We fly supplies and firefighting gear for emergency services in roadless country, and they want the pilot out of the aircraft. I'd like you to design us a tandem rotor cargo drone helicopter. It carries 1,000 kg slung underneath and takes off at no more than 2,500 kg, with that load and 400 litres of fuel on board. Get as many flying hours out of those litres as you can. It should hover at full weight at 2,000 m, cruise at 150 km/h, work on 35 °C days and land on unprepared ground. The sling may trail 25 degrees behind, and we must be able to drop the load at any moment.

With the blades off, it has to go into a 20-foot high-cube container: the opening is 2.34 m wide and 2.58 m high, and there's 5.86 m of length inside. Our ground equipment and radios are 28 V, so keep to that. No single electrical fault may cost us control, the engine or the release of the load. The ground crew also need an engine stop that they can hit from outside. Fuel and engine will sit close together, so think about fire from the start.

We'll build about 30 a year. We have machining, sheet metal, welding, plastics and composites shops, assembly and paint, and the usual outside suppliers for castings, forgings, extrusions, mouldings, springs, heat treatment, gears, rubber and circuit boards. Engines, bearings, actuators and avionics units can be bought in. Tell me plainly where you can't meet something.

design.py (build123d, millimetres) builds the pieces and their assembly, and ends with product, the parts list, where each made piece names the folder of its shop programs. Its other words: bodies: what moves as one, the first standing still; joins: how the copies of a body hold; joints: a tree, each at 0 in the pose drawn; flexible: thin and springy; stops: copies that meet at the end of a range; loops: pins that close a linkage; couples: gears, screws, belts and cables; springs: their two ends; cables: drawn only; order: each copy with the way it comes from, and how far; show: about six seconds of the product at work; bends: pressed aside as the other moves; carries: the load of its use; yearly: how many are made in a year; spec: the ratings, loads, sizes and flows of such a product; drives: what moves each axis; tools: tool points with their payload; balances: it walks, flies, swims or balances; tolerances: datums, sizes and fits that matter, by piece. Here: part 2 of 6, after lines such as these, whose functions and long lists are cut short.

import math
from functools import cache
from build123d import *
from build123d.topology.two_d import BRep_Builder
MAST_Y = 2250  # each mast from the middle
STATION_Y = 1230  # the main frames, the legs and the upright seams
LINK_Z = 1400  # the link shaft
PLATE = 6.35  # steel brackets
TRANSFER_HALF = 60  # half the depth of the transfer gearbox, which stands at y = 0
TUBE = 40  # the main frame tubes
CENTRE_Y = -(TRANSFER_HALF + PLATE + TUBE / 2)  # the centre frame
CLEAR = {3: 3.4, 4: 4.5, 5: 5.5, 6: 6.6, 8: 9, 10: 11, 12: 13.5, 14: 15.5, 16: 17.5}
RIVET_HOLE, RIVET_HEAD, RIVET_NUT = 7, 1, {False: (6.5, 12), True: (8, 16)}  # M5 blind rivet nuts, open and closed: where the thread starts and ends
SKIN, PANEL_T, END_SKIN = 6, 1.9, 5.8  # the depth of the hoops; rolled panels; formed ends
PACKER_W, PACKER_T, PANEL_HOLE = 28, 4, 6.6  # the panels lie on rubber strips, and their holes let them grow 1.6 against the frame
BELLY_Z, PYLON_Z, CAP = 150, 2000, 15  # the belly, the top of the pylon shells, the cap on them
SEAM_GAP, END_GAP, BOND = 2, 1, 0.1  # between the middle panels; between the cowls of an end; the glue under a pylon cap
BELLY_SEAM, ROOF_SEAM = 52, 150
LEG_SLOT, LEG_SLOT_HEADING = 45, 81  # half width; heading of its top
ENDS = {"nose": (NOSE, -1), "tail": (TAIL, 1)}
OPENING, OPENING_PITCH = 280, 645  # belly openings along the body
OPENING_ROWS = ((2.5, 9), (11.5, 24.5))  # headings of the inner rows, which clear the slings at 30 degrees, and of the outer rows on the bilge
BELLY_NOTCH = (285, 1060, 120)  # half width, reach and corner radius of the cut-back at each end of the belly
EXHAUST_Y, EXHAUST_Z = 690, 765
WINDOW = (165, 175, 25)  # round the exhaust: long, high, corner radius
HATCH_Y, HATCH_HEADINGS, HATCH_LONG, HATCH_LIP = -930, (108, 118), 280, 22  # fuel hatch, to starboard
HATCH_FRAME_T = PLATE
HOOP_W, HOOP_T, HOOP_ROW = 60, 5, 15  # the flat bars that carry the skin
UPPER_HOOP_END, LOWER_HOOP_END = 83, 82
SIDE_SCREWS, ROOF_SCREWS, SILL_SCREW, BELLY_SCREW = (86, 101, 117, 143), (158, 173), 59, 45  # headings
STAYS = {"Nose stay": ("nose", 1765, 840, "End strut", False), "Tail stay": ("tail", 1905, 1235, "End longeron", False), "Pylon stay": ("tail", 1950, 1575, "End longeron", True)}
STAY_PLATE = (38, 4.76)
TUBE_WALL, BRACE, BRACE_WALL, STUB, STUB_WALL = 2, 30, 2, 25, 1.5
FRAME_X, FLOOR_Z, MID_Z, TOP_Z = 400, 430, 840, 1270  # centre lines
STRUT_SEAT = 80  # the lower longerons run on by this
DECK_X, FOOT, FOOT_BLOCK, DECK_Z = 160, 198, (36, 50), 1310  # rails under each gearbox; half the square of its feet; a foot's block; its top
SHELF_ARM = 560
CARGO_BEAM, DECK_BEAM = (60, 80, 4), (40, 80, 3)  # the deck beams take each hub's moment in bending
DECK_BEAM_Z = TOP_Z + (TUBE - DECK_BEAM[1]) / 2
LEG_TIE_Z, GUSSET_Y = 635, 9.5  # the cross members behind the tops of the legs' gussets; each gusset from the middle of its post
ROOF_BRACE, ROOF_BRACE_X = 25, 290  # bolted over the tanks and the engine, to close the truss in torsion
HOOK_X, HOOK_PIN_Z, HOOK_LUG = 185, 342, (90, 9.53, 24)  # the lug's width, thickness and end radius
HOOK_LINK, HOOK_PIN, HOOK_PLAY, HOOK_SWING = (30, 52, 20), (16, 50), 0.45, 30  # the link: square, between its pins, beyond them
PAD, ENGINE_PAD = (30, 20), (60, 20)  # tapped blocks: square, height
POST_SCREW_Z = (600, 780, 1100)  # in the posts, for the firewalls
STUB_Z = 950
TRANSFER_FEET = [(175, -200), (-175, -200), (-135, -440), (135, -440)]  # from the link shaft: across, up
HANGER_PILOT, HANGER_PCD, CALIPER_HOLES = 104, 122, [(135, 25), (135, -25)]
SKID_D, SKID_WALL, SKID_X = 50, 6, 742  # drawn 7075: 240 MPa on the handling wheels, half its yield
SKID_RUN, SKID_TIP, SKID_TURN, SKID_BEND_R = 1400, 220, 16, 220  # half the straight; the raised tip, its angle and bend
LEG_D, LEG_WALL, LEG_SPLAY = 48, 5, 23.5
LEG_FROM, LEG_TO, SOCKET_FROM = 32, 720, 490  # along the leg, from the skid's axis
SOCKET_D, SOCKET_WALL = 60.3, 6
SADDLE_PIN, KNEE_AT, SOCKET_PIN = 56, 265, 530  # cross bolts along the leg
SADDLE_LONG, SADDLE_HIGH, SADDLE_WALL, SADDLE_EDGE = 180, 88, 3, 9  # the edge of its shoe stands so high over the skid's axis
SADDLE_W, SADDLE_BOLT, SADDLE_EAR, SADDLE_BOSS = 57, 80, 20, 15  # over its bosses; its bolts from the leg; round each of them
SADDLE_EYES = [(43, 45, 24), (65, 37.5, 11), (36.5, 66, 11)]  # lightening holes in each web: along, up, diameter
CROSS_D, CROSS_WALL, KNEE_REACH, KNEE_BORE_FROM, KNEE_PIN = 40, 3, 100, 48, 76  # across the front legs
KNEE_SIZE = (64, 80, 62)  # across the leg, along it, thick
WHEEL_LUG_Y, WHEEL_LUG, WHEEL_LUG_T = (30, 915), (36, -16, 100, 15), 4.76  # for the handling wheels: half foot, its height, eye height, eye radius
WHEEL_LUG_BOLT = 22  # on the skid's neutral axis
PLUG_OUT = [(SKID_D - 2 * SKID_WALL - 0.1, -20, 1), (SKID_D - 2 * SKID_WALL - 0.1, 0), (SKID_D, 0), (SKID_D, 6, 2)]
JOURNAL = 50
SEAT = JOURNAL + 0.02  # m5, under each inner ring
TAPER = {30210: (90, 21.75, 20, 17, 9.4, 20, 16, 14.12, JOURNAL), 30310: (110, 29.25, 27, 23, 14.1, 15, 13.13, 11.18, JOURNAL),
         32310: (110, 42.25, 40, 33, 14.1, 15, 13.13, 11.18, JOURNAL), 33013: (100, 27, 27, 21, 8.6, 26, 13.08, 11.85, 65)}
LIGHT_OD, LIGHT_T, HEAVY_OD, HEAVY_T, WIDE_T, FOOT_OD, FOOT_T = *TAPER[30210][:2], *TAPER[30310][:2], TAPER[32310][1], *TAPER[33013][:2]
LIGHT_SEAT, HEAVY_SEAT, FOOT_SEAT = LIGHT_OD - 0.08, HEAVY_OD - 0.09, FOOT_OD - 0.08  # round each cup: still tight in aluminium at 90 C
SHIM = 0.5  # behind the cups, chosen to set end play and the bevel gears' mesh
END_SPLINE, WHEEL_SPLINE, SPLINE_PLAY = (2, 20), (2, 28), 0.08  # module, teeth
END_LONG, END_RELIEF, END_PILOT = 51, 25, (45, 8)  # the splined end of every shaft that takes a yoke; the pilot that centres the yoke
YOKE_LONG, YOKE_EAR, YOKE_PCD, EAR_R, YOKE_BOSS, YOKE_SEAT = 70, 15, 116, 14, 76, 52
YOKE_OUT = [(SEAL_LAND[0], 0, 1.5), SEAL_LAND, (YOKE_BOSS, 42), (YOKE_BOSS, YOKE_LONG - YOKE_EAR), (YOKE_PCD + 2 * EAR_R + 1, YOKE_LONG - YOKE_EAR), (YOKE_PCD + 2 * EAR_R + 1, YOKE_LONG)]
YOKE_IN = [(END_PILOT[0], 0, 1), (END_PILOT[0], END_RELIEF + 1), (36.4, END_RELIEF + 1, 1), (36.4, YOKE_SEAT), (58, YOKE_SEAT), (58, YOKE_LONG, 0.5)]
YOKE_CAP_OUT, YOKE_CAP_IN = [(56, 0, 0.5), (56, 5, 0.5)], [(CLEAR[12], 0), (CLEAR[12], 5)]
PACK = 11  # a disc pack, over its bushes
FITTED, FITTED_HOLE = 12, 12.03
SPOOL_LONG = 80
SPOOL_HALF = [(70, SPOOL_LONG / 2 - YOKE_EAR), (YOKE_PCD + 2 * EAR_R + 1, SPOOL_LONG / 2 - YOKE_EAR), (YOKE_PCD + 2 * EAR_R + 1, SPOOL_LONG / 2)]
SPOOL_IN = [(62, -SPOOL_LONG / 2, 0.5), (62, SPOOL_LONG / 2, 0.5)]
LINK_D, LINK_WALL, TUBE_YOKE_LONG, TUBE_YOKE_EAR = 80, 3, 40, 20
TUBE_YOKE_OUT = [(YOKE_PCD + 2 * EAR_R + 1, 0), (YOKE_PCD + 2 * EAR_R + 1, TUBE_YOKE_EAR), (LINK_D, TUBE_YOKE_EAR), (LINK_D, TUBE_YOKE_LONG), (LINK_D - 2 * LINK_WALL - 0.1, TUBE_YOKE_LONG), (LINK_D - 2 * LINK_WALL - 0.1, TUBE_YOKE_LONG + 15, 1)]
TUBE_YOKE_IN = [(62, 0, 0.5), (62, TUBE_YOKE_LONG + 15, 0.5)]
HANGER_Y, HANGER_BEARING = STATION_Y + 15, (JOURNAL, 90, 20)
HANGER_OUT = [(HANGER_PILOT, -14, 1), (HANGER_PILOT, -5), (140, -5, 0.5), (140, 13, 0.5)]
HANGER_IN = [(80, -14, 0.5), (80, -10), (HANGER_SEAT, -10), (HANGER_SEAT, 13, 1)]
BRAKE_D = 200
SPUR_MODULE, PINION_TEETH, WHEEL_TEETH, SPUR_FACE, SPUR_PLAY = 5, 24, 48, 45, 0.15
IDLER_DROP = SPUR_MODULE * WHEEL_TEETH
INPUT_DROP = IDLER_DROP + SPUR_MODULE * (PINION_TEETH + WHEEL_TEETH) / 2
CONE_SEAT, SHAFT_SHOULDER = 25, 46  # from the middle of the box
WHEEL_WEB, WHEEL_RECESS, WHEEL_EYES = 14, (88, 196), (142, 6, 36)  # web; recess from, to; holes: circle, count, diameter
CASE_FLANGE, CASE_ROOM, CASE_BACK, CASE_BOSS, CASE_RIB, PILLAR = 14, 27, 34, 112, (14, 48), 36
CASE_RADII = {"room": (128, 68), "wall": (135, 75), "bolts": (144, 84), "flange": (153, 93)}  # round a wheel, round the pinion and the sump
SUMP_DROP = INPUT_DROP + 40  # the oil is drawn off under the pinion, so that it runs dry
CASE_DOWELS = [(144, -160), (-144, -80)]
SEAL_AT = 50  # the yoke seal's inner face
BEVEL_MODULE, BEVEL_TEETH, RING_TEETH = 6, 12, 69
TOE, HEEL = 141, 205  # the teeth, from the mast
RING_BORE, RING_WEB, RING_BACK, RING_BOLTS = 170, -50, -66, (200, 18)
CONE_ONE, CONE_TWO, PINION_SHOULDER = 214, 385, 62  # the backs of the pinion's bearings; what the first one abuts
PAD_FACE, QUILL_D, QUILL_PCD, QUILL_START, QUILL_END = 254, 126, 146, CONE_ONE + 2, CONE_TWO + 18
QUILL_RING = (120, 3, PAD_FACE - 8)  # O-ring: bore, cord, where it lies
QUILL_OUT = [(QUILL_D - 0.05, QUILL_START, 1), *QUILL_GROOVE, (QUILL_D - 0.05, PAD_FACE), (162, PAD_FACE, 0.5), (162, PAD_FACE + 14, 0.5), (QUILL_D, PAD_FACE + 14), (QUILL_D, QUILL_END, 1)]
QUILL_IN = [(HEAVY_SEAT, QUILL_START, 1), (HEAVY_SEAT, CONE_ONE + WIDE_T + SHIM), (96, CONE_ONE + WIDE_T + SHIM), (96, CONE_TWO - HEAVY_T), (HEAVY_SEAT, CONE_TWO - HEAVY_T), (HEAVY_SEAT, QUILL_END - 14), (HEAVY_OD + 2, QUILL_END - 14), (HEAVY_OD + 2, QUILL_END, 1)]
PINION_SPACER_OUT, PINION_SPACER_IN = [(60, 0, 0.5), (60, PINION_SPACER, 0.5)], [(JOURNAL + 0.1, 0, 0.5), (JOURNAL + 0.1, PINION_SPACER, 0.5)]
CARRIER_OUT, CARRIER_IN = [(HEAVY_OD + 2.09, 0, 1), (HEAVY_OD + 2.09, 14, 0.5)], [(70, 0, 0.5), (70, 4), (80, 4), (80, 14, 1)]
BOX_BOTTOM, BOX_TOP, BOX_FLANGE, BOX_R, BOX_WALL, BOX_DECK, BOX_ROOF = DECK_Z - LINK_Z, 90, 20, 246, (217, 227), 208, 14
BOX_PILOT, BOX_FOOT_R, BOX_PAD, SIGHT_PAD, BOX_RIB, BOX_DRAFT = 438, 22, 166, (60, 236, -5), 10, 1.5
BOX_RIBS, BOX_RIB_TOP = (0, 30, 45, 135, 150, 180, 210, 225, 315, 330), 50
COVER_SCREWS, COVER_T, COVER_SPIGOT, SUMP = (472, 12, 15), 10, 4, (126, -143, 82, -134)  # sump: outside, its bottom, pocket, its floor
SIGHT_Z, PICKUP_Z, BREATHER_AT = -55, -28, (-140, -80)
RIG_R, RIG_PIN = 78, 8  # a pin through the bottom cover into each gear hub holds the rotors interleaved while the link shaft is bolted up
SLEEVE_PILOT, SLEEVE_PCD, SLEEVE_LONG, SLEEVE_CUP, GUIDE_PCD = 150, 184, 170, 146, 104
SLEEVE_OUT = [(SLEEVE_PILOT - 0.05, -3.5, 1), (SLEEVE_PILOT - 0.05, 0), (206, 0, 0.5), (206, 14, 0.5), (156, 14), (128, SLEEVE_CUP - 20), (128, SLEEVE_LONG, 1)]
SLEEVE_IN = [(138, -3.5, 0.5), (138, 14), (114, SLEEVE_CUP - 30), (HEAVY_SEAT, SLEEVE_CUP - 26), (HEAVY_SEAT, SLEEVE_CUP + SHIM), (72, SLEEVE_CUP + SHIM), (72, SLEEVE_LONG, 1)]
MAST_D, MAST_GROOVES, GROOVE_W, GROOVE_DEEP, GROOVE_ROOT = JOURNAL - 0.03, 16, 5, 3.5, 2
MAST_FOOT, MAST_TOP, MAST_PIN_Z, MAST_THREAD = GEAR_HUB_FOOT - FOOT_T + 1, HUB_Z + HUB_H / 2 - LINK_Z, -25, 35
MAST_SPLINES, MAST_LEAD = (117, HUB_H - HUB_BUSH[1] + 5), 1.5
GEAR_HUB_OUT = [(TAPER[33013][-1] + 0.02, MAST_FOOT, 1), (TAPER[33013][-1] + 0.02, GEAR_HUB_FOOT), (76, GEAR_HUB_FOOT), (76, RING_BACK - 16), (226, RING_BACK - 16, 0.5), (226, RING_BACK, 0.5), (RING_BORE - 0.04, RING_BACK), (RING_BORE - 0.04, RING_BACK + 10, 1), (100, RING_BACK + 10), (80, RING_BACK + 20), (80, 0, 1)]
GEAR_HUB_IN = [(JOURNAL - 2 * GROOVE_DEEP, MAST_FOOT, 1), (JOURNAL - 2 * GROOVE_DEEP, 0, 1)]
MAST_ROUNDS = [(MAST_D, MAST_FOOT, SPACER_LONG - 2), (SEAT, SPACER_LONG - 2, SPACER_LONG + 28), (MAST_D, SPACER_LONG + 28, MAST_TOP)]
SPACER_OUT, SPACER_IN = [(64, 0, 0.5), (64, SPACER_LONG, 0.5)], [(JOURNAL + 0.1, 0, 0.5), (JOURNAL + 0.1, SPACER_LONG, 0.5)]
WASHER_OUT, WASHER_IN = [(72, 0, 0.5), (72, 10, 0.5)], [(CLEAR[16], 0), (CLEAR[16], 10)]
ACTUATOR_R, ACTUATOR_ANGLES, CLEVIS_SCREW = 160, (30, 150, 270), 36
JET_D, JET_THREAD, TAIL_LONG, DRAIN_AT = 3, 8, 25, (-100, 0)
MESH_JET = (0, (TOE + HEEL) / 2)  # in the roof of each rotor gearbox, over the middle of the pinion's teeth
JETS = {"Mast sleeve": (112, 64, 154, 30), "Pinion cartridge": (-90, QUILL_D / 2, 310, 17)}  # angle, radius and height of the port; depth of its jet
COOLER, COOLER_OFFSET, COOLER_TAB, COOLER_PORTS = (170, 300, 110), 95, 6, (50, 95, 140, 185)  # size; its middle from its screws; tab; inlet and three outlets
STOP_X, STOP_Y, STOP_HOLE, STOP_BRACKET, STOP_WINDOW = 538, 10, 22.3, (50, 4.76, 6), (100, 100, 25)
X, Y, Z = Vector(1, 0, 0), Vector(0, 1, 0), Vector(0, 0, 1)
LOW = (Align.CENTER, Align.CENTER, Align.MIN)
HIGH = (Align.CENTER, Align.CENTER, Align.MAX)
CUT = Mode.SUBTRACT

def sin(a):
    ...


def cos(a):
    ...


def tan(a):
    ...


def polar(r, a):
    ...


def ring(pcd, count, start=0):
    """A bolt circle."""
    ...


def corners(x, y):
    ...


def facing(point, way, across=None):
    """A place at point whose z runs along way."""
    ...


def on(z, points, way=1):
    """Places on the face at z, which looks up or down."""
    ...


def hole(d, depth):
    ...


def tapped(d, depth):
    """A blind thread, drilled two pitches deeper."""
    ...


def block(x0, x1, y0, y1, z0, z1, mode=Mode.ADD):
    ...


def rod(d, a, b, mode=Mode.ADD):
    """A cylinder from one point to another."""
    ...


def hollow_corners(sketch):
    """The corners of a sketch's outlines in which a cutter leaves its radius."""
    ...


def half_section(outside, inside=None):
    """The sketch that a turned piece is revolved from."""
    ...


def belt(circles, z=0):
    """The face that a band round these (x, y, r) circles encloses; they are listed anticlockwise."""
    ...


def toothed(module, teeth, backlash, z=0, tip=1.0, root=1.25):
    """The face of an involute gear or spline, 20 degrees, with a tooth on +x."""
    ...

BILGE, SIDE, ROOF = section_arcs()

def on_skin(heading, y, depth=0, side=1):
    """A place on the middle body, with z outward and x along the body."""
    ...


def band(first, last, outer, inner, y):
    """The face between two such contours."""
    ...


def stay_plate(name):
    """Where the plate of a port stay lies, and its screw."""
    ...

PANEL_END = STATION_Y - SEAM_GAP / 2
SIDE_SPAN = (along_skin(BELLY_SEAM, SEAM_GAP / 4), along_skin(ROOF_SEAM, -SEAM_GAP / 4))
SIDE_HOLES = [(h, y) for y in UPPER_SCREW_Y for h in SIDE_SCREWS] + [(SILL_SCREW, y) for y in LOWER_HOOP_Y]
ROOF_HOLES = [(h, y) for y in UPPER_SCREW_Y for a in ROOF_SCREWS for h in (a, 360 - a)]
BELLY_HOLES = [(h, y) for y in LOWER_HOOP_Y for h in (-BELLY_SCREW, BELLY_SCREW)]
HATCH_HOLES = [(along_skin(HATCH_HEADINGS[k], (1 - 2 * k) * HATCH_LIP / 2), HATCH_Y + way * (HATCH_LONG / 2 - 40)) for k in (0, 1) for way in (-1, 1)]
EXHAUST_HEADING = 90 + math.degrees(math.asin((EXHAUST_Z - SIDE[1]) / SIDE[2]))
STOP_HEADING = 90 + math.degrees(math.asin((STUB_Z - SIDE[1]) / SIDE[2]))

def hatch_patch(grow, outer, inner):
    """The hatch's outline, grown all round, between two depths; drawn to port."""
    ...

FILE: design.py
def skin_holes(spots, d, depth=0):
    with Locations(*[on_skin(h, y, depth - 1) for h, y in spots]):
        hole(d, SKIN + 2)


@cache
def make_side_shell(side):
    with BuildPart() as panel:
        extrude(band(*SIDE_SPAN, 0, PANEL_T, -PANEL_END), 2 * PANEL_END, Y)
        for way in (-1, 1):
            with BuildSketch(Plane(on_skin(LEG_SLOT_HEADING, way * STATION_Y, -10))):
                RectangleRounded(2 * LEG_SLOT, 400, LEG_SLOT - 5, align=(Align.CENTER, Align.MAX))
            extrude(amount=-160, mode=CUT)
        skin_holes(SIDE_HOLES, PANEL_HOLE)
        if side > 0:
            with BuildSketch(Plane(on_skin(EXHAUST_HEADING, EXHAUST_Y))):
                RectangleRounded(*WINDOW)
            extrude(amount=20, both=True, mode=CUT)
        else:
            add(hatch_patch(0, -1, SKIN + 1), mode=CUT)
            with BuildSketch(Plane(on_skin(STOP_HEADING, STOP_Y))):
                RectangleRounded(*STOP_WINDOW)
            extrude(amount=20, both=True, mode=CUT)
            mirror(about=Plane.YZ, mode=Mode.REPLACE)
    return panel.part


@cache
def make_hatch():
    with BuildPart() as door:
        add(hatch_patch(-SEAM_GAP / 2, 0, PANEL_T))
        skin_holes(HATCH_HOLES, CLEAR[5])
        mirror(about=Plane.YZ, mode=Mode.REPLACE)
    return door.part


@cache
def make_hatch_frame():
    with BuildPart() as frame:
        add(hatch_patch(HATCH_LIP, PANEL_T, PANEL_T + HATCH_FRAME_T))
        add(hatch_patch(-HATCH_LIP, 0, 2 * SKIN + 1), mode=CUT)
        skin_holes(HATCH_HOLES, 5, PANEL_T)
        mirror(about=Plane.YZ, mode=Mode.REPLACE)
    return frame.part


@cache
def make_roof_panel():
    with BuildPart() as panel:
        extrude(band(ROOF_SEAM, 360 - ROOF_SEAM, 0, PANEL_T, -PANEL_END), 2 * PANEL_END, Y)
        skin_holes(ROOF_HOLES, PANEL_HOLE)
    return panel.part


@cache
def make_belly_panel():
    end, (half, reach, corner) = STATION_Y - LEG_SLOT, BELLY_NOTCH
    with BuildPart() as panel:
        extrude(band(-BELLY_SEAM, BELLY_SEAM, 0, PANEL_T, -end), 2 * end, Y)
        for y in (-OPENING_PITCH, 0, OPENING_PITCH):
            for first, last in OPENING_ROWS:
                for headings in ((first, last), (-last, -first)):
                    extrude(band(*headings, -1, SKIN + 1, y - OPENING / 2), OPENING, Y, mode=CUT)
        with BuildSketch():
            with Locations((0, -reach - 200), (0, reach + 200)):
                RectangleRounded(2 * half, 400, corner)
        extrude(amount=BELLY_Z + 40, mode=CUT)
        skin_holes(BELLY_HOLES, PANEL_HOLE)
    return panel.part


UPPER_HOOP_HOLES = [(h, y) for a in SIDE_SCREWS + ROOF_SCREWS for h in (a, 360 - a) for y in (-HOOP_ROW, HOOP_ROW)]
LOWER_HOOP_HOLES = [(side * h, 0) for h in (BELLY_SCREW, SILL_SCREW) for side in (-1, 1)]


def hoop(first, last, width, holes):
    with BuildPart() as bar:
        extrude(band(first, last, SKIN, SKIN + HOOP_T, -width / 2), width, Y)
        skin_holes(holes, 5, SKIN)
    return bar.part


@cache
def make_upper_hoop():
    return hoop(UPPER_HOOP_END, 360 - UPPER_HOOP_END, HOOP_W, UPPER_HOOP_HOLES)


@cache
def make_lower_hoop():
    return hoop(-LOWER_HOOP_END, LOWER_HOOP_END, HOOP_W / 2, LOWER_HOOP_HOLES)


PACKERS = {"Upper packer": (UPPER_HOOP_END, 360 - UPPER_HOOP_END, [(h, 0) for h, y in UPPER_HOOP_HOLES if y > 0]), "Lower packer": (-LOWER_HOOP_END, LOWER_HOOP_END, LOWER_HOOP_HOLES)}


@cache
def make_packer(name):
    first, last, holes = PACKERS[name]
    with BuildPart() as strip:
        extrude(band(first, last, PANEL_T, PANEL_T + PACKER_T, -PACKER_W / 2), PACKER_W, Y)
        skin_holes(holes, PANEL_HOLE, PANEL_T)
    return strip.part


# ======================================================================== Truss
def slant(run, normal):
    """Length and mitre of a tube that runs between two parallel faces."""
    return run.length, math.degrees(math.acos(abs(run.normalized().dot(normal))))


def stub_to_hoop(z):
    """Length and mitre of a stub from the side of the truss to a hoop."""
    cx, cz, r = SIDE[:3]
    lean = math.degrees(math.asin((z - cz) / (r - SKIN - HOOP_T)))
    return cx + (r - SKIN - HOOP_T) * cos(lean) - FRAME_X - TUBE / 2 - 0.1, -lean


FRAME_END, INNER_W, CLEAR_H = STATION_Y + TUBE / 2, 2 * FRAME_X - TUBE, TOP_Z - FLOOR_Z - TUBE
DECK_START = MAST_Y - FOOT - TUBE / 2
FLOOR_TOP, TOP_UNDER, DECK_UNDER = FLOOR_Z + TUBE / 2, TOP_Z - TUBE / 2, DECK_BEAM_Z - DECK_BEAM[1] / 2
# Slanted tubes: from, to, and the normal of the two faces that they are welded to
SLANTED = {
    "Front diagonal": ((FRAME_X, CENTRE_Y - 70, FLOOR_TOP), (FRAME_X, 70 - STATION_Y, TOP_UNDER), Z),
    "Rear diagonal": ((FRAME_X, CENTRE_Y + 70, FLOOR_TOP), (FRAME_X, STATION_Y - 70, TOP_UNDER), Z),
    "Floor diagonal": ((340, CARGO_BEAM[0] / 2, FLOOR_Z), (-340, STATION_Y - TUBE / 2, FLOOR_Z), Y),
    "End longeron": ((FRAME_X, FRAME_END, DECK_BEAM_Z), (DECK_X, DECK_START, DECK_BEAM_Z), Y),
    "End strut": ((FRAME_X, FRAME_END + STRUT_SEAT / 2, FLOOR_TOP), (DECK_X, MAST_Y + 50, DECK_UNDER), Z),
    "End diagonal": ((-330, FRAME_END, TOP_Z), (90, DECK_START, TOP_Z), Y),
}
# Each sawn tube: wide, high, wall, length, mitre at the start and at the end
TUBES = {
    "Upper longeron": (TUBE, TUBE, TUBE_WALL, 2 * FRAME_END, 0, 0),
    "Lower longeron": (TUBE, TUBE, TUBE_WALL, 2 * (FRAME_END + STRUT_SEAT), 0, 0),
    "Post": (TUBE, TUBE, TUBE_WALL, CLEAR_H, 0, 0),
    "Cross member": (TUBE, TUBE, TUBE_WALL, INNER_W, 0, 0),
    "Cargo beam": (*CARGO_BEAM, INNER_W, 0, 0),
    "Engine rail": (TUBE, TUBE, TUBE_WALL + 1, STATION_Y - CENTRE_Y - TUBE, 0, 0),
    "Deck rail": (*DECK_BEAM, 2 * FOOT + TUBE, 0, 0),
    "Deck tie": (TUBE, TUBE, TUBE_WALL, 2 * DECK_X - TUBE, 0, 0),
    "Shelf arm": (BRACE, BRACE, BRACE_WALL, SHELF_ARM, 0, 0),
    **{name: (STUB, STUB, STUB_WALL, stub_to_hoop(z)[0], 0, stub_to_hoop(z)[1]) for name, z in (("Sill stub", FLOOR_Z), ("Waist stub", STUB_Z), ("Shoulder stub", TOP_Z))},
}
for name, (a, b, normal) in SLANTED.items():
    length, mitre = slant(Vector(b) - Vector(a), normal)
    TUBES[name] = (*(DECK_BEAM if name == "End longeron" else (BRACE, BRACE, BRACE_WALL)), length, mitre, mitre)


def stay_line(name):
    """The foot of a port stay, the way along it and that across it, its length and its two mitres."""
    end, _, _, bearer, on_top = STAYS[name]
    way, cap = ENDS[end][1], stay_plate(name)[0]
    a, b = (Vector(x, way * y, z) for x, y, z in SLANTED[bearer][:2])
    seat, out = Z if on_top else (b - a).cross(Z).normalized() * way, Plane(cap).z_dir
    start, tip, edge = a + seat * TUBES[bearer][on_top] / 2, cap.position - out * STAY_PLATE[1], seat.cross(out)
    foot = start + (b - a) * (tip - start).dot(edge) / (b - a).dot(edge)  # from here both mitres lie in one plane
    along = (tip - foot).normalized()
    across = edge.cross(along).normalized()
    return foot, along, across, (tip - foot).length, *[-math.degrees(math.atan2(face.dot(across), face.dot(along))) for face in (seat, out)]


TUBES.update({name: (STUB, STUB, STUB_WALL, *stay_line(name)[3:]) for name in STAYS})


@cache
def make_tube(name):
    wide, high, wall, length, first, last = TUBES[name]
    with BuildPart() as tube:
        with BuildSketch(Plane.YZ.offset(-wide)):
            RectangleRounded(wide, high, 2 * wall)
            RectangleRounded(wide - 2 * wall, high - 2 * wall, wall, mode=CUT)
        extrude(amount=length + 2 * wide)
        split(bisect_by=Plane((0, 0, 0), z_dir=(1, -tan(first), 0)))
        split(bisect_by=Plane((length, 0, 0), z_dir=(-1, tan(last), 0)))
        if name == "Post":
            with Locations(*on(high / 2, [(z - FLOOR_TOP, 0) for z in POST_SCREW_Z])):
                hole(RIVET_HOLE, wall)
    return tube.part


@cache
def make_pad(square, high, thread):
    with BuildPart() as pad:
        Box(square, square, high, align=LOW)
        with Locations((0, 0, high)):
            hole(thread, high)
    return pad.part


ROOF_BRACES = {name: [Vector(s * ROOF_BRACE_X, y, TOP_Z + TUBE / 2 + PAD[1]) for s, y in ((way, CENTRE_Y), (-way, way * STATION_Y))] for name, way in (("Front roof brace", -1), ("Rear roof brace", 1))}
ROOF_BRACE_SPAN, ROOF_BRACE_END = {name: (b - a).length for name, (a, b) in ROOF_BRACES.items()}, 18


@cache
def make_roof_brace(name):
    with BuildPart() as brace:
        block(-ROOF_BRACE_END, ROOF_BRACE_SPAN[name] + ROOF_BRACE_END, -ROOF_BRACE / 2, ROOF_BRACE / 2, -ROOF_BRACE / 2, ROOF_BRACE / 2)
        with Locations(*on(ROOF_BRACE / 2, [(0, 0), (ROOF_BRACE_SPAN[name], 0)])):
            hole(8.2, ROOF_BRACE)
    return brace.part


def plate(outline, thick, holes):
    """A flat piece; holes are (diameter, points)."""
    with BuildPart() as flat:
        extrude(outline, thick, Z)
        for d, points in holes:
            with Locations(*on(thick, points)):
                hole(d, thick)
    return flat.part


@cache
def make_stay_plate():
    with BuildSketch() as outline:
        Circle(STAY_PLATE[0] / 2)
    return plate(outline.sketch, STAY_PLATE[1], [(5, [(0, 0)])])


@cache
def make_transfer_mount():
    low, high = MID_Z - LINK_Z, TOP_Z - LINK_Z - 5
    outline = belt([(150, low + 5, 15), (190, -200, 20), (190, high, 15), (-190, high, 15), (-190, -200, 20), (-150, low + 5, 15)])
    return plate(outline, PLATE, [(CLEAR[12], TRANSFER_FEET), (230, [(0, -295)]), (100, [(0, -478)])])


@cache
def make_hanger_bracket():
    low = TOP_Z - LINK_Z - 5
    outline = belt([(140, low, 10), (140, 30, 15), (0, 0, 76), (-80, low, 10)])
    return plate(outline, PLATE, [(HANGER_PILOT + 0.3, [(0, 0)]), (8, ring(HANGER_PCD, 4, 45)), (CLEAR[8], CALIPER_HOLES)])


@cache
def make_hook_lug():
    """It reaches up both sides of the cargo beam; the origin is its eye."""
    (wide, thick, r), middle = HOOK_LUG, FLOOR_TOP - CARGO_BEAM[1] / 2 - HOOK_PIN_Z
    with BuildSketch() as outline:
        add(belt([(0, 0, r), (wide / 2 - 10, middle - 35, 10), (wide / 2 - 5, middle + 15, 5), (5 - wide / 2, middle + 15, 5), (10 - wide / 2, middle - 35, 10)]))
        with Locations((0, middle)):
            RectangleRounded(CARGO_BEAM[0] + 0.3, CARGO_BEAM[1], 2 * CARGO_BEAM[2], mode=CUT)
    return plate(outline.sketch, thick, [(HOOK_PIN[0] + 0.3, [(0, 0)])])


HOOK_LINK_HOLES = [(HOOK_PIN[0] + 0.27, 0, X), (HOOK_PIN[0] + 0.27, -HOOK_LINK[1], Y)]


@cache
def make_hook_link():
    square, between_pins, end = HOOK_LINK
    with BuildPart() as link:
        block(-square / 2, square / 2, -square / 2, square / 2, -between_pins - end, end)
        for d, z, way in HOOK_LINK_HOLES:
            rod(d, Z * z - way * square, Z * z + way * square, CUT)
    return link.part


# ======================================================================== Landing gear
def on_leg(along, inward=0):
    """x and z of a point beside the port leg's axis."""
    return (SKID_X - along * sin(LEG_SPLAY) - inward * cos(LEG_SPLAY), SKID_D / 2 + along * cos(LEG_SPLAY) - inward * sin(LEG_SPLAY))


@cache
def make_leg_gusset():
    """Two stand between each post and its leg's socket."""
    x, top, touch = FRAME_X + TUBE / 2, LEG_TO - 20, math.sqrt(SOCKET_D ** 2 / 4 - GUSSET_Y ** 2)
    with BuildPart() as gusset:
        with BuildSketch():
            Polygon((x, FLOOR_Z - TUBE / 2 + 5), (on_leg(SOCKET_FROM + 5, touch)[0] - 30, FLOOR_Z - TUBE / 2 + 5), on_leg(SOCKET_FROM + 5, touch), on_leg(top, touch), (x, on_leg(top, touch)[1]), align=None)
        extrude(amount=PLATE, dir=Z)
    return gusset.part


def drilled_tube(d, wall, first, last, holes):
    """A round tube along z with cross holes: (diameter, z, direction)."""
    with BuildPart() as tube:
        revolve(half_section([(d, first), (d, last)], [(d - 2 * wall, first), (d - 2 * wall, last)]), Axis.Z)
        for size, z, way in holes:
            rod(size, Z * z - way * d, Z * z + way * d, CUT)
    return tube.part


LEG_HOLES = {"Rear leg": [(8.2, SADDLE_PIN, X), (10.2, SOCKET_PIN, Y)]}
LEG_HOLES["Front leg"] = LEG_HOLES["Rear leg"] + [(8.2, KNEE_AT, Y)]
CROSS_HALF = on_leg(KNEE_AT)[0] - KNEE_BORE_FROM
CROSS_HOLES = [(8.2, way * (on_leg(KNEE_AT)[0] - KNEE_PIN), Y) for way in (-1, 1)]


@cache
def make_leg(name):
    return drilled_tube(LEG_D, LEG_WALL, LEG_FROM, LEG_TO, LEG_HOLES[name])


@cache
def make_leg_socket():
    return drilled_tube(SOCKET_D, SOCKET_WALL, SOCKET_FROM, LEG_TO - 10, [(10.2, SOCKET_PIN, Y)])


@cache
def make_cross_tube():
    return drilled_tube(CROSS_D, CROSS_WALL, -CROSS_HALF, CROSS_HALF, CROSS_HOLES)


KNEE_WAY = Vector(-cos(LEG_SPLAY), 0, sin(LEG_SPLAY))  # level and inboard, seen from the leg


@cache
def make_knee():
    across, long, thick = KNEE_SIZE
    with BuildPart() as knee:
        with BuildSketch(Plane.XZ) as outline:
            RectangleRounded(across, long, 6)
            with Locations(Rot(0, 0, -LEG_SPLAY) * Pos(-KNEE_REACH / 2, 0)):
                RectangleRounded(KNEE_REACH, CROSS_D + 14, 6)
            fillet(hollow_corners(outline), 8)
        extrude(amount=thick / 2, both=True)
        Cylinder(LEG_D / 2 + 0.1, 2 * long, mode=CUT)
        rod(CROSS_D + 0.2, KNEE_WAY * KNEE_BORE_FROM, KNEE_WAY * (KNEE_REACH + 1), CUT)
        for centre in (Vector(), KNEE_WAY * KNEE_PIN):
            rod(8.2, centre - Y * thick, centre + Y * thick, CUT)
    return knee.part


SADDLE_BOLTS = [(-SADDLE_BOLT, 0), (SADDLE_BOLT, 0), (0, SADDLE_PIN)]


def saddle_outside():
    """Shoe, socket and webs, still solid."""
    r, end, socket = SKID_D / 2 + SADDLE_WALL, SADDLE_LONG / 2, LEG_D / 2 + SADDLE_WALL
    with BuildPart() as saddle:
        with BuildSketch(Plane.XZ):
            with Locations((0, -r / 2)):
                SlotCenterToCenter(r, 2 * r, rotation=90)
        extrude(amount=end, both=True)
        with BuildSketch(Plane.YZ) as side:
            with Locations((0, SADDLE_EDGE)):
                Rectangle(SADDLE_LONG, SKID_D, align=(Align.CENTER, Align.MIN))
            with Locations((-SADDLE_BOLT, r / 2), (SADDLE_BOLT, r / 2)):
                SlotCenterToCenter(r, SADDLE_EAR, rotation=90)
            fillet(hollow_corners(side), 8)
        extrude(amount=SADDLE_W, both=True, mode=Mode.INTERSECT)
        rod(2 * socket, Z * SADDLE_EDGE, Z * SADDLE_HIGH)
        with BuildSketch(Plane.YZ):
            outline = [(end, r - 1), (end, r + 2), (socket, SADDLE_HIGH - 2)]
            Polygon(*outline, *[(-y, z) for y, z in outline[::-1]], align=None)
            for y, z, d in SADDLE_EYES:
                with Locations((-y, z), (y, z)):
                    Circle(d / 2, mode=CUT)
        extrude(amount=SADDLE_WALL / 2, both=True)
        for y, z in SADDLE_BOLTS:
            rod(SADDLE_BOSS, (-SADDLE_W / 2, y, z), (SADDLE_W / 2, y, z))
    return saddle.part


def saddle_seat():
    """The room for the skid, which draws out downward."""
    with BuildPart() as seat:
        with BuildSketch(Plane.XZ):
            with Locations((0, -SKID_D / 2)):
                SlotCenterToCenter(SKID_D, SKID_D, rotation=90)
        extrude(amount=SADDLE_LONG / 2 + 5, both=True)
    return seat.part


@cache
def make_saddle():
    outside, seat = saddle_outside(), saddle_seat()
    with BuildPart() as saddle:
        add(outside)
        add(seat, mode=CUT)
        with Locations((0, 0, SADDLE_HIGH)):
            CounterSinkHole(LEG_D / 2 + 0.1, LEG_D / 2 + 0.9, SADDLE_HIGH - LEG_FROM, 90)
            hole(LEG_D - 2 * SADDLE_WALL, SADDLE_HIGH)
        for y, z in SADDLE_BOLTS:
            rod(8.2, (-SADDLE_W, y, z), (SADDLE_W, y, z), CUT)
    return saddle.part


def skid_bolts(side):
    """Through the saddles, and through the wheel lugs."""
    saddles = [Pos(0, way * STATION_Y + y, 0) * Rot(0, -LEG_SPLAY, 0) for way in (-1, 1) for y in (-SADDLE_BOLT, SADDLE_BOLT)]
    return saddles + [Pos(0, side * y + way * WHEEL_LUG_BOLT, 0) for y in WHEEL_LUG_Y for way in (-1, 1)]


def skid_tip(way, along=SKID_TIP):
    """The place on a skid's axis, so far up its raised tip."""
    out = Vector(0, way * cos(SKID_TURN), sin(SKID_TURN))
    return facing(Vector(0, way * (SKID_RUN + SKID_BEND_R * sin(SKID_TURN)), SKID_BEND_R * (1 - cos(SKID_TURN))) + out * along, out, X)


@cache
def make_skid(side):
    with BuildPart() as skid:
        with BuildLine() as path:
            Line((0, -SKID_RUN, 0), (0, SKID_RUN, 0))
            for way in (-1, 1):
                TangentArc((0, way * SKID_RUN, 0), skid_tip(way, 0).position, tangent=Y * way)
                Line(skid_tip(way, 0).position, skid_tip(way).position)
        with BuildSketch(Plane(skid_tip(-1))):
            Circle(SKID_D / 2)
            Circle(SKID_D / 2 - SKID_WALL, mode=CUT)
        sweep(path=path.wire())
        for place in skid_bolts(side):
            rod(8.2, (place * Pos(-SKID_D, 0, 0)).position, (place * Pos(SKID_D, 0, 0)).position, CUT)
    return skid.part


@cache
def make_wheel_lug():
    half, foot, eye, r = WHEEL_LUG
    return plate(belt([(half - 3, foot + 3, 3), (0, eye, r), (3 - half, foot + 3, 3)]), WHEEL_LUG_T, [(12.5, [(0, eye)]), (8.4, [(WHEEL_LUG_BOLT, 0), (-WHEEL_LUG_BOLT, 0)])])


@cache
def make_skid_plug():
    with BuildPart() as plug:
        revolve(half_section(PLUG_OUT), Axis.Z)
    return plug.part


# ======================================================================== Bearings, seals and couplings
def taper_apex(number):
    """The height at which a taper roller bearing's cones meet, and the distance from there to a roller's middle."""
    outside, overall, cone, *_, lean, bore = TAPER[number]
    reach = (bore + outside) / 4 / sin(lean)
    return overall - 0.53 * cone - reach * cos(lean), reach


@cache
def make_taper_cup(number):
    (outside, _, _, cup, _, _, angle, *_), apex = TAPER[number], taper_apex(number)[0]
    with BuildPart() as outer:
        revolve(half_section([(outside, 0, 1.2), (outside, cup)], [(2 * (z - apex) * tan(angle) + 0.08, z) for z in (0, cup)]), Axis.Z)
    return outer.part


@cache
def make_taper_cone(number):
    """The inner ring with its rollers and cage."""
    (outside, overall, cone, _, roller, rollers, angle, lean, bore), (apex, reach) = TAPER[number], taper_apex(number)
    low, high, long = overall - 0.87 * cone, overall - 0.19 * cone, 0.68 * cone
    small, large = (2 * (z - apex) * tan(2 * lean - angle) + 0.1 for z in (low, high))
    cage = [((bore + outside) / 2 + 0.4 * roller + way * 0.82 * cone * tan(lean), (low + high) / 2 + way * 0.41 * cone) for way in (-1, 1)]
    with BuildPart() as inner:
        revolve(half_section(cage, [(d - 0.24 * roller, z) for d, z in cage]), Axis.Z)
        with Locations(*[Rot(0, 0, 360 * k / rollers) * Pos(0, 0, apex) * Rot(0, lean, 0) * Pos(0, 0, reach) for k in range(rollers)]):
            Cone((reach - long / 2) * tan(angle - lean), (reach + long / 2) * tan(angle - lean), long)
        revolve(half_section([(small + 0.24 * roller, overall - cone), (small + 0.24 * roller, low), (small, low), (large, high), (large + 0.7 * roller, high), (large + 0.7 * roller, overall)],
                             [(bore, overall - cone), (bore, overall, 1.2)]), Axis.Z)
    return inner.part


@cache
def make_bearing_ring(bore, outside, wide, outer):
    """One ring of a ball bearing, about z = 0. The outer carries the balls, drawn as a ridge in the inner's groove."""
    middle, ridge, play = (bore + outside) / 2, (outside - bore) / 6, 0 if outer else 0.08
    lip = middle + (ridge if outer else -ridge)
    track = [(lip, -wide / 2), (lip, -wide / 3), (middle - play, -wide / 3), (middle - ridge - play, 0), (middle - play, wide / 3), (lip, wide / 3), (lip, wide / 2)]
    track = track if outer else [(middle - play, -wide / 2), *track[2:5], (middle - play, wide / 2)]
    with BuildPart() as race:
        revolve(half_section([(outside, -wide / 2, 0.5), (outside, wide / 2, 0.5)], track) if outer else half_section(track, [(bore, -wide / 2, 0.5), (bore, wide / 2, 0.5)]), Axis.Z)
    return race.part


@cache
def make_shaft_seal(d, outside, wide=8):
    """The air side lies on z = 0."""
    r, room = d / 2, (outside - d) / 2
    case = [(0.93, 0), (1, 0.1), (1, 0.9), (0.93, 1), (0.76, 1), (0.72, 0.95), (0.72, 0.28)]
    lip = [(0.3, 0.28), (0.25, 0.42), (0.36, 0.6), (0.36, 0.88), (0.23, 0.95), (0, 0.72), (0.205, 0.28), (0.22, 0)]
    with BuildPart() as seal:
        with BuildSketch(Plane.XZ):
            Polygon(*[(r + a * room, b * wide) for a, b in case], *[(r + a * wide, b * wide) for a, b in lip], align=None)
        revolve(axis=Axis.Z)
    return seal.part


@cache
def make_disc_pack():
    with BuildPart() as pack:
        with BuildSketch(Plane.XY.offset(3)):
            Circle(YOKE_PCD / 2 + 13)
            Circle(YOKE_PCD / 2 - 15, mode=CUT)
        extrude(amount=PACK - 6)
        with Locations(*on(0, ring(YOKE_PCD, 4))):
            Cylinder(11, PACK, align=LOW)
            Cylinder(FITTED / 2 + 0.05, PACK, align=LOW, mode=CUT)
    return pack.part


@cache
def make_caliper():
    """In the hanger's own place: it straddles the disc and stands on the bracket."""
    disc = HANGER_BEARING[2] / 2 + YOKE_LONG - YOKE_EAR
    with BuildPart() as caliper:
        block(78, 148, -38, 38, disc - 28, disc + 22)
        fillet(caliper.edges().filter_by(Axis.Z), 10)
        block(70, BRAKE_D / 2 + 4, -40, 40, disc - PLATE - 0.4, disc + 0.4, CUT)
        block(122, 148, -36, 36, -5, disc - 28)
        rod(50, (112, 0, disc + 22), (112, 0, disc + 80))
        with Locations(*on(-5, CALIPER_HOLES, -1)):
            hole(8, 20)
    return caliper.part


@cache
def make_plug(thread, length, flats, high, stem=0):
    """A screwed-in fitting with a hexagon head, and a stem on it."""
    with BuildPart() as plug:
        Cylinder(thread / 2, length, align=HIGH)
        with BuildSketch():
            RegularPolygon(flats / 2, 6, major_radius=False)
        extrude(amount=high)
        if stem:
            rod(0.8 * flats, Z * high, Z * (high + stem))
    return plug.part


@cache
def make_hose_tail():
    with BuildPart() as tail:
        revolve(half_section([(12, -7, 0.6), (12, 0), (9, 0), (9, TAIL_LONG, 0.6)]), Axis.Z)
        with BuildSketch():
            RegularPolygon(8.5, 6, major_radius=False)
        extrude(amount=6)
        rod(6, -Z * 7, Z * TAIL_LONG, CUT)
    return tail.part


@cache
def make_shim(outside):
    return drilled_tube(outside - 0.2, 9.9, 0, SHIM, [])


@cache
def make_o_ring():
    with BuildPart() as cord:
        Torus(sum(QUILL_RING[:2]) / 2 + 0.6, QUILL_RING[1] / 2)
    return cord.part


@cache
def make_oil_cooler():
    """It stands on z = 0, with its screws on the x axis and its fan on top."""
    wide, long, high = COOLER
    with BuildPart() as cooler:
        with BuildSketch():
            with Locations((0, COOLER_OFFSET)):
                RectangleRounded(wide, long, 10)
        extrude(amount=high - 30)
        with BuildSketch():
            RectangleRounded(2 * DECK_X + 30, 50, 8)
            with Locations((DECK_X, 0), (-DECK_X, 0)):
                Circle(CLEAR[8] / 2, mode=CUT)
        extrude(amount=COOLER_TAB)
        with Locations((0, COOLER_OFFSET + 55, 0)):
            Cylinder(wide / 2 - 5, high, align=LOW)
        with Locations((0, 0, 0)):
            Cylinder(35, high, align=LOW)  # pump and filter
        for y in COOLER_PORTS:
            rod(12, (0, y, 45), (wide / 2 + 15, y, 45))
    return cooler.part


# ======================================================================== Link shaft
def spline_d(spline):
    return spline[0] * (spline[1] + 2)


def shaft_end(shoulder):
    """The turned steps of a splined end that starts at a shoulder."""
    relief, d = END_SPLINE[0] * (END_SPLINE[1] - 2.5) - 0.5, spline_d(END_SPLINE)
    pilot = [(END_PILOT[0] - 0.03, shoulder + z) for z in (0, END_PILOT[1])]
    return [*pilot, (relief, pilot[1][1]), (relief, shoulder + END_RELIEF), (d, shoulder + END_RELIEF), (d, shoulder + END_LONG, 1)]


def backward(steps):
    return [(s[0], -s[1], *s[2:]) for s in steps[::-1]]


def cut_teeth(gear, play, z0, z1):
    """Hobs the blank between two heights."""
    face = toothed(*gear, play, z0, tip=1.05)
    add(Solid.extrude(Face(Wire.make_circle(gear[0] * (gear[1] / 2 + 2), Plane.XY.offset(z0)), [face.outer_wire()]), Z * (z1 - z0)), mode=CUT)


def splined_end(shoulder, way=1):
    cut_teeth(END_SPLINE, SPLINE_PLAY, *sorted((way * (shoulder + END_RELIEF), way * (shoulder + END_LONG))))
    with Locations(*on(way * (shoulder + END_LONG), [(0, 0)], way)):
        tapped(12, 24)


def spline_bore(spline, z=0):
    return toothed(*spline, -SPLINE_PLAY, z, tip=1.1, root=0.9)


def ears(boss, z):
    return belt([(YOKE_PCD / 2, 0, EAR_R), (0, 0, boss / 2), (-YOKE_PCD / 2, 0, EAR_R), (0, 0, boss / 2)], z)


@cache
def make_drive_yoke():
    with BuildPart() as yoke:
        revolve(half_section(YOKE_OUT, YOKE_IN), Axis.Z)
        extrude(ears(YOKE_BOSS + 2, 0), YOKE_LONG, Z, mode=Mode.INTERSECT)
        extrude(spline_bore(END_SPLINE), YOKE_SEAT, Z, mode=CUT)
        with Locations(*on(YOKE_LONG, ring(YOKE_PCD, 2))):
            hole(FITTED_HOLE, YOKE_EAR)
    return yoke.part


def jet(name):
    angle, r, z, _ = JETS[name]
    return Rot(0, 0, angle) * facing((r, 0, z), X, Z)


@cache
def make_turned(name):
    """A piece that is finished on the lathe, but for its bolt circles and its oil port."""
    outside, inside, circles = TURNED[name]
    with BuildPart() as piece:
        revolve(half_section(outside, inside), Axis.Z)
        for z, points, d, depth, blind in circles:
            with Locations(*on(z, points)):
                (tapped if blind else hole)(d, depth)
        if name in JETS:
            with Locations(jet(name)):
                tapped(12, JET_THREAD)
                hole(JET_D, JETS[name][3])
    return piece.part

# Outside, inside, and bolt circles: (face, points, diameter, depth, whether a blind thread)
TURNED = {
    "Yoke cap": (YOKE_CAP_OUT, YOKE_CAP_IN, []),
    "Hanger housing": (HANGER_OUT, HANGER_IN, [(13, ring(HANGER_PCD, 4, 45), CLEAR[8], 18, False)]),
    "Pinion cartridge": (QUILL_OUT, QUILL_IN, [(PAD_FACE + 14, ring(QUILL_PCD, 6), CLEAR[8], 14, False)]),
    "Pinion spacer": (PINION_SPACER_OUT, PINION_SPACER_IN, []),
    "Seal carrier": (CARRIER_OUT, CARRIER_IN, []),
    "Mast sleeve": (SLEEVE_OUT, SLEEVE_IN, [(14, ring(SLEEVE_PCD, 6), CLEAR[10], 14, False), (SLEEVE_LONG, ring(GUIDE_PCD, 4, 45), 6, 13, True)]),
    "Mast spacer": (SPACER_OUT, SPACER_IN, []),
    "Mast washer": (WASHER_OUT, WASHER_IN, []),
}


@cache
def make_tube_yoke():
    with BuildPart() as yoke:
        revolve(half_section(TUBE_YOKE_OUT, TUBE_YOKE_IN), Axis.Z)
        extrude(ears(LINK_D + 2, 0), 2 * TUBE_YOKE_LONG, Z, mode=Mode.INTERSECT)
        with Locations(*on(TUBE_YOKE_EAR, ring(YOKE_PCD, 2))):
            hole(FITTED_HOLE, TUBE_YOKE_EAR)
    return yoke.part


SPOOL_OUT = backward(SPOOL_HALF) + SPOOL_HALF


@cache
def make_spool():
    with BuildPart() as spool:
        revolve(half_section(SPOOL_OUT, SPOOL_IN), Axis.Z)
        extrude(ears(YOKE_BOSS + 2, -SPOOL_LONG / 2), SPOOL_LONG, Z, mode=Mode.INTERSECT)
        with Locations(*on(SPOOL_LONG / 2, ring(YOKE_PCD, 2))):
            hole(FITTED_HOLE, SPOOL_LONG)
    return spool.part


HANGER_FACE = HANGER_BEARING[2] / 2 + YOKE_LONG
# Each link tube lies between two yoke faces, from the middle of the aircraft; it is sawn to the span as measured on the welded frame
LINK_SPANS = {"Inner link tube": (SHAFT_SHOULDER + YOKE_LONG, HANGER_Y - HANGER_FACE), "Outer link tube": (HANGER_Y + HANGER_FACE, MAST_Y - CONE_TWO - YOKE_LONG)}
LINK_LONG = {name: b - a - 2 * (PACK + TUBE_YOKE_LONG) for name, (a, b) in LINK_SPANS.items()}


@cache
def make_link_tube(name):
    return drilled_tube(LINK_D, LINK_WALL, 0, LINK_LONG[name], [])


STUB_SHOULDER = HANGER_BEARING[2] / 2 - 0.5
STUB_HALF = [(SEAT, STUB_SHOULDER, 0.5), *shaft_end(STUB_SHOULDER)]
STUB_OUT = backward(STUB_HALF) + STUB_HALF


@cache
def make_hanger_stub():
    with BuildPart() as stub:
        revolve(half_section(STUB_OUT), Axis.Z)
        for way in (1, -1):
            splined_end(STUB_SHOULDER, way)
    return stub.part


@cache
def make_brake_disc():
    with BuildSketch() as outline:
        Circle(BRAKE_D / 2)
    return plate(outline.sketch, PLATE, [(YOKE_BOSS + 0.4, [(0, 0)]), (12.5, ring(YOKE_PCD, 2)), (16, ring(YOKE_PCD, 4, 45))])


# ======================================================================== Transfer gearbox
def transfer_shaft(middle, wide, ends):
    """Turned steps: a toothed middle, two journals, and splined ends toward the ways listed."""
    half = [(middle, wide)] + ([(64, wide), (64, CONE_SEAT)] if wide < CONE_SEAT else []) + [(SEAT, CONE_SEAT), (SEAT, SHAFT_SHOULDER, 0.8)]
    return backward(half + shaft_end(SHAFT_SHOULDER) * (-1 in ends)) + half + shaft_end(SHAFT_SHOULDER) * (1 in ends)


# Its middle's teeth, their backlash, half their width, and its splined ends
TRANSFER_SHAFTS = {"Output shaft": (WHEEL_SPLINE, SPLINE_PLAY, CONE_SEAT, (1, -1)), "Idler shaft": (WHEEL_SPLINE, SPLINE_PLAY, CONE_SEAT, ()),
                   "Input pinion": ((SPUR_MODULE, PINION_TEETH), SPUR_PLAY, SPUR_FACE / 2, (1,))}


@cache
def make_transfer_shaft(name):
    gear, play, wide, ends = TRANSFER_SHAFTS[name]
    with BuildPart() as shaft:
        revolve(half_section(transfer_shaft(spline_d(gear), wide, ends)), Axis.Z)
        cut_teeth(gear, play, -wide, wide)
        for way in ends:
            splined_end(SHAFT_SHOULDER, way)
    return shaft.part


WHEEL_HALF = [(spline_d((SPUR_MODULE, WHEEL_TEETH)), SPUR_FACE / 2), (70, SPUR_FACE / 2), (70, CONE_SEAT)]
WHEEL_OUT, WHEEL_IN = backward(WHEEL_HALF) + WHEEL_HALF, [(52.4, -CONE_SEAT), (52.4, CONE_SEAT)]


@cache
def make_transfer_wheel():
    with BuildPart() as wheel:
        revolve(half_section(WHEEL_OUT, WHEEL_IN), Axis.Z)
        for way in (1, -1):
            with BuildSketch(Plane.XY.offset(way * WHEEL_WEB / 2)):
                Circle(WHEEL_RECESS[1] / 2)
                Circle(WHEEL_RECESS[0] / 2, mode=CUT)
            extrude(amount=way * CONE_SEAT, mode=CUT)
        with Locations(*on(WHEEL_WEB / 2, ring(*WHEEL_EYES[:2]))):
            hole(WHEEL_EYES[2], WHEEL_WEB)
        cut_teeth((SPUR_MODULE, WHEEL_TEETH), SPUR_PLAY, -CONE_SEAT, CONE_SEAT)
        extrude(spline_bore(WHEEL_SPLINE, -CONE_SEAT), 2 * CONE_SEAT, Z, mode=CUT)
    return wheel.part


AXES = [(0, 0), (0, -IDLER_DROP), (0, -INPUT_DROP)]
BOLT_R, BOLT_r = CASE_RADII["bolts"]
FLANK = math.degrees(math.asin((BOLT_R - BOLT_r) / (SUMP_DROP - IDLER_DROP)))  # the lean of the case's sides toward its sump
CASE_BOLTS = [polar(BOLT_R, a) for a in (0, 60, 120, 180)] + [(s * BOLT_R, y) for s in (1, -1) for y in (-IDLER_DROP / 2, -IDLER_DROP)]
CASE_BOLTS += [(s * (BOLT_R - 140 * sin(FLANK)) / cos(FLANK), -IDLER_DROP - 140) for s in (1, -1)] + [(x, y - SUMP_DROP) for x, y in (polar(BOLT_r, -40), polar(BOLT_r, -140))]


def case_outline(which, z=0):
    big, small = CASE_RADII[which]
    return belt([(0, 0, big), (0, -IDLER_DROP, big), (0, -SUMP_DROP, small), (0, -IDLER_DROP, big)], z)


@cache
def make_transfer_half(front):
    """The front half stands on four pillars and has the threads; z runs outward from the joint."""
    with BuildPart() as half:
        with BuildSketch() as flange:
            add(case_outline("flange"))
            if front:
                for x, y in TRANSFER_FEET:
                    with Locations((x / 2, y)):
                        SlotCenterToCenter(abs(x), PILLAR)
                fillet(hollow_corners(flange), 8.5)
        extrude(amount=CASE_FLANGE)
        extrude(case_outline("wall"), CASE_BACK, Z)
        with BuildSketch() as ribs:
            Rectangle(CASE_RIB[0], INPUT_DROP, align=(Align.CENTER, Align.MAX))
            with Locations(*AXES[:2]):
                RectangleRounded(250, CASE_RIB[0], 3)
            with Locations(*AXES):
                Circle(CASE_BOSS / 2)
            fillet(hollow_corners(ribs), 8.5)
        extrude(amount=CASE_RIB[1])
        with Locations(*on(CASE_RIB[1], AXES)):
            Cylinder(CASE_BOSS / 2, TRANSFER_HALF - CASE_RIB[1], rotation=(0, 0, 90), align=LOW)
        if front:
            with Locations(*TRANSFER_FEET):
                Cylinder(PILLAR / 2, TRANSFER_HALF, align=LOW)
            with Locations(*on(TRANSFER_HALF, TRANSFER_FEET)):
                tapped(12, 26)
        extrude(case_outline("room"), CASE_ROOM, Z, mode=CUT)
        with Locations(*on(0, AXES, -1)):
            hole(LIGHT_SEAT, CONE_SEAT + LIGHT_T + SHIM * (not front))
            hole(80, SEAL_AT)
        with Locations(*on(0, AXES[:1] if front else AXES[::2], -1)):
            hole(80, TRANSFER_HALF)
        with Locations(*on(CASE_FLANGE, CASE_BOLTS)):
            hole(8 if front else CLEAR[8], CASE_FLANGE)
        with Locations(*on(CASE_FLANGE, CASE_DOWELS if front else [(-x, y) for x, y in CASE_DOWELS])):
            hole(8, CASE_FLANGE)
        if not front:
            with Locations(*on(CASE_BACK, CASE_PLUGS)):
                hole(12, CASE_BACK - CASE_ROOM)
    return half.part


CASE_PLUGS = [(60, 80), (0, 8 - SUMP_DROP - CASE_RADII["room"][1]), (-70, -IDLER_DROP / 2), (55, -355), (-60, 80)]  # breather; drain, on the sump's floor; a jet at each mesh, and one over the top bearings


# ======================================================================== Rotor gearbox
PITCH_CONE = BEVEL_TEETH / RING_TEETH
BEVEL_OUT = [(2 * TOE * PITCH_CONE, TOE), (2 * HEEL * PITCH_CONE, HEEL), (PINION_SHOULDER, HEEL), (PINION_SHOULDER, CONE_ONE), (SEAT, CONE_ONE), (SEAT, CONE_ONE + TAPER[32310][2]), (MAST_D, CONE_ONE + TAPER[32310][2]),
             (MAST_D, CONE_TWO - TAPER[30310][2]), (SEAT, CONE_TWO - TAPER[30310][2]), (SEAT, CONE_TWO - 1, 0.8), *shaft_end(CONE_TWO - 1)]
RING_OUT = [(2 * HEEL, RING_BACK, 1), *[(2 * r, -r * PITCH_CONE - 0.3) for r in (HEEL, TOE)]]


@cache
def make_bevel_pinion():
    with BuildPart() as pinion:
        revolve(half_section(BEVEL_OUT), Axis.Z)
        splined_end(CONE_TWO - 1)
    return pinion.part


@cache
def make_ring_gear():
    with BuildPart() as gear:
        revolve(half_section(RING_OUT, [(RING_BORE, RING_BACK, 1), (RING_BORE, RING_WEB), (2 * TOE - 4, RING_WEB), (2 * TOE - 4, RING_OUT[-1][1])]), Axis.Z)
        with Locations(*on(RING_WEB, ring(*RING_BOLTS))):
            hole(12.5, RING_WEB - RING_BACK)
    return gear.part


GROOVE_ANGLES = [360 * k / MAST_GROOVES for k in range(1, MAST_GROOVES)]


def mast_bore(z, turn=0):
    """The spline that a hub has for the mast; turn: where it has no key."""
    with BuildSketch(Plane.XY.offset(z)) as bore:
        Circle(JOURNAL / 2 + 0.015)
        with Locations(*[Rot(0, 0, turn + angle) * Pos(JOURNAL / 2 + 0.1, 0) for angle in GROOVE_ANGLES]):
            RectangleRounded(2 * GROOVE_DEEP, GROOVE_W - 0.08, GROOVE_ROOT - 0.04, mode=CUT)
    return bore.sketch


@cache
def make_gear_hub():
    with BuildPart() as hub:
        revolve(half_section(GEAR_HUB_OUT, GEAR_HUB_IN), Axis.Z)
        extrude(mast_bore(MAST_FOOT), -MAST_FOOT, mode=CUT)
        with Locations(*on(RING_BACK, ring(*RING_BOLTS))):
            hole(12, 16)
        with Locations((RIG_R, 0, RING_BACK + 10)):
            hole(RIG_PIN, 26)
        rod(8, (-50, 0, MAST_PIN_Z), (50, 0, MAST_PIN_Z), CUT)
    return hub.part


@cache
def make_mast():
    grooves = []
    for end, long in zip((MAST_FOOT, MAST_TOP), MAST_SPLINES):
        with BuildPart() as groove:
            with BuildSketch(Plane(facing((JOURNAL / 2 - GROOVE_DEEP, 0, end), X, Z))):
                SlotOverall(2 * long, GROOVE_W)
            extrude(amount=GROOVE_DEEP + 1)
            fillet(groove.edges().group_by(Axis.X)[0], GROOVE_ROOT)
        grooves += [Rot(0, 0, angle) * groove.part for angle in GROOVE_ANGLES]
    with BuildPart() as mast:
        revolve(half_section([(d, z, MAST_LEAD) if z in (MAST_FOOT, MAST_TOP) else (d, z) for d, *span in MAST_ROUNDS for z in span]), Axis.Z)
        add(grooves, mode=CUT)
        with Locations(*on(MAST_TOP, [(0, 0)]), *on(MAST_FOOT, [(0, 0)], -1)):
            tapped(16, MAST_THREAD)
        rod(8, (-30, 0, MAST_PIN_Z), (30, 0, MAST_PIN_Z), CUT)
    return mast.part


def drafted(r, z):
    """A radius of the case's wall, which leans in from the bottom face."""
    return r - (z - BOX_BOTTOM) * tan(BOX_DRAFT)


def arch_pad(wide, top, y0, y1, bottom):
    """A round-topped pad that runs down to the flange, so that it draws."""
    lean = (top - wide / 2 - bottom) * tan(BOX_DRAFT)
    points = [(wide / 2 + lean, bottom), (wide / 2, top - wide / 2), (0, top), (-wide / 2, top - wide / 2), (-wide / 2 - lean, bottom)]
    faces = [[Vector(x, y0, z) for x, z in points], [Vector(x, y1 - math.copysign((z - top) * tan(BOX_DRAFT), y1), z) for x, z in points]]
    wire = Wire([Edge.make_three_point_arc(*faces[0][1:4]), *Wire.make_polygon([faces[0][k] for k in (3, 4, 0, 1)], False).edges()])
    return Solid.extrude(Face(wire), Y * (y1 - y0) * 2).split(Plane(faces[1][2], z_dir=Vector(0, math.copysign(1, -y1), -tan(BOX_DRAFT))))


def case_hollow(bottom):
    with BuildPart() as hollow:
        revolve(half_section([(2 * drafted(BOX_WALL[0], bottom), bottom), (2 * drafted(BOX_WALL[0], 52), 52), (2 * BOX_DECK - 14, BOX_TOP - BOX_ROOF)]), Axis.Z)
        fillet(hollow.edges().group_by(Axis.Z)[-1], 6)
    return hollow.part


def case_outside(stock):
    """The rotor gearbox case as cast, with stock on the faces that are machined."""
    bottom, top, lip, outer = BOX_BOTTOM - stock, BOX_TOP + stock, BOX_BOTTOM + BOX_FLANGE, BOX_WALL[1]
    pads = [arch_pad(BOX_PAD, BOX_PAD / 2, 150, PAD_FACE + 1.5, bottom), arch_pad(SIGHT_PAD[0], SIGHT_PAD[2], -150, -SIGHT_PAD[1] - 1.5, bottom)]
    with BuildPart() as case:
        revolve(half_section([(2 * drafted(BOX_R, bottom), bottom), (2 * drafted(BOX_R, lip), lip, 2), (2 * drafted(outer, lip), lip, 2), (2 * drafted(outer, 55), 55), (2 * BOX_DECK - stock * 0.9, top)]), Axis.Z)
        add(pads)
        for angle in (45, 135, 225, 315):
            with BuildSketch(Plane.XY.offset(bottom)):
                with Locations(Rot(0, 0, angle) * Pos(FOOT * math.sqrt(2) - 35, 0)):
                    SlotCenterToCenter(70, 2 * BOX_FOOT_R + 2 * stock * tan(BOX_DRAFT))
            extrude(amount=BOX_FLANGE + 4 + stock, taper=BOX_DRAFT)
        for angle in BOX_RIBS:
            reach = BOX_R + 12 if angle % 90 == 45 else BOX_R - 6
            with Locations(Rot(0, 0, angle)):
                add(Solid.make_loft([Wire.make_polygon([(BOX_DECK, -w, z), (r, -w, z), (r, w, z), (BOX_DECK, w, z)]) for z, r, w in ((lip - 2, reach, BOX_RIB / 2 + 2), (BOX_RIB_TOP, outer - 2, BOX_RIB / 2 - 1))], True))
    return case.part


CLEVIS_HOLES = [(ACTUATOR_R * cos(a) - t * sin(a), ACTUATOR_R * sin(a) + t * cos(a)) for a in ACTUATOR_ANGLES for t in (-CLEVIS_SCREW, CLEVIS_SCREW)]
COVER_HOLES = ring(*COVER_SCREWS)


@cache
def make_rotor_case():
    outside, hollow = case_outside(0), case_hollow(BOX_BOTTOM)
    with BuildPart() as case:
        add(outside)
        add(hollow, mode=CUT)
        with Locations(*on(BOX_BOTTOM, [(0, 0)], -1)):
            hole(BOX_PILOT, COVER_SPIGOT + 2)
        with Locations(*on(BOX_BOTTOM, COVER_HOLES, -1)):
            tapped(8, 13)
        with Locations(*on(BOX_BOTTOM + BOX_FLANGE + 4, corners(FOOT, FOOT))):
            hole(32, 2)
            hole(CLEAR[14], BOX_FLANGE + 4)
        for d, points in ((SLEEVE_PILOT, [(0, 0)]), (10, ring(SLEEVE_PCD, 6)), (8, CLEVIS_HOLES), (12, [BREATHER_AT, MESH_JET])):
            with Locations(*on(BOX_TOP, points)):
                hole(d, BOX_ROOF)
        block(-100, 100, PAD_FACE, PAD_FACE + 20, BOX_BOTTOM, BOX_TOP, CUT)
        rod(QUILL_D, Y * PAD_FACE, Y * (BOX_DECK - 10), CUT)
        with Locations(*[facing((x, PAD_FACE, z), Y) for x, z in ring(QUILL_PCD, 6)]):
            tapped(8, 19)
        for d, z in ((20, SIGHT_Z), (12, PICKUP_Z)):
            rod(d, (0, -BOX_R, z), (0, -BOX_DECK, z), CUT)
            rod(d + 10, (0, -BOX_R - 5, z), (0, -SIGHT_PAD[1], z), CUT)
    return case.part
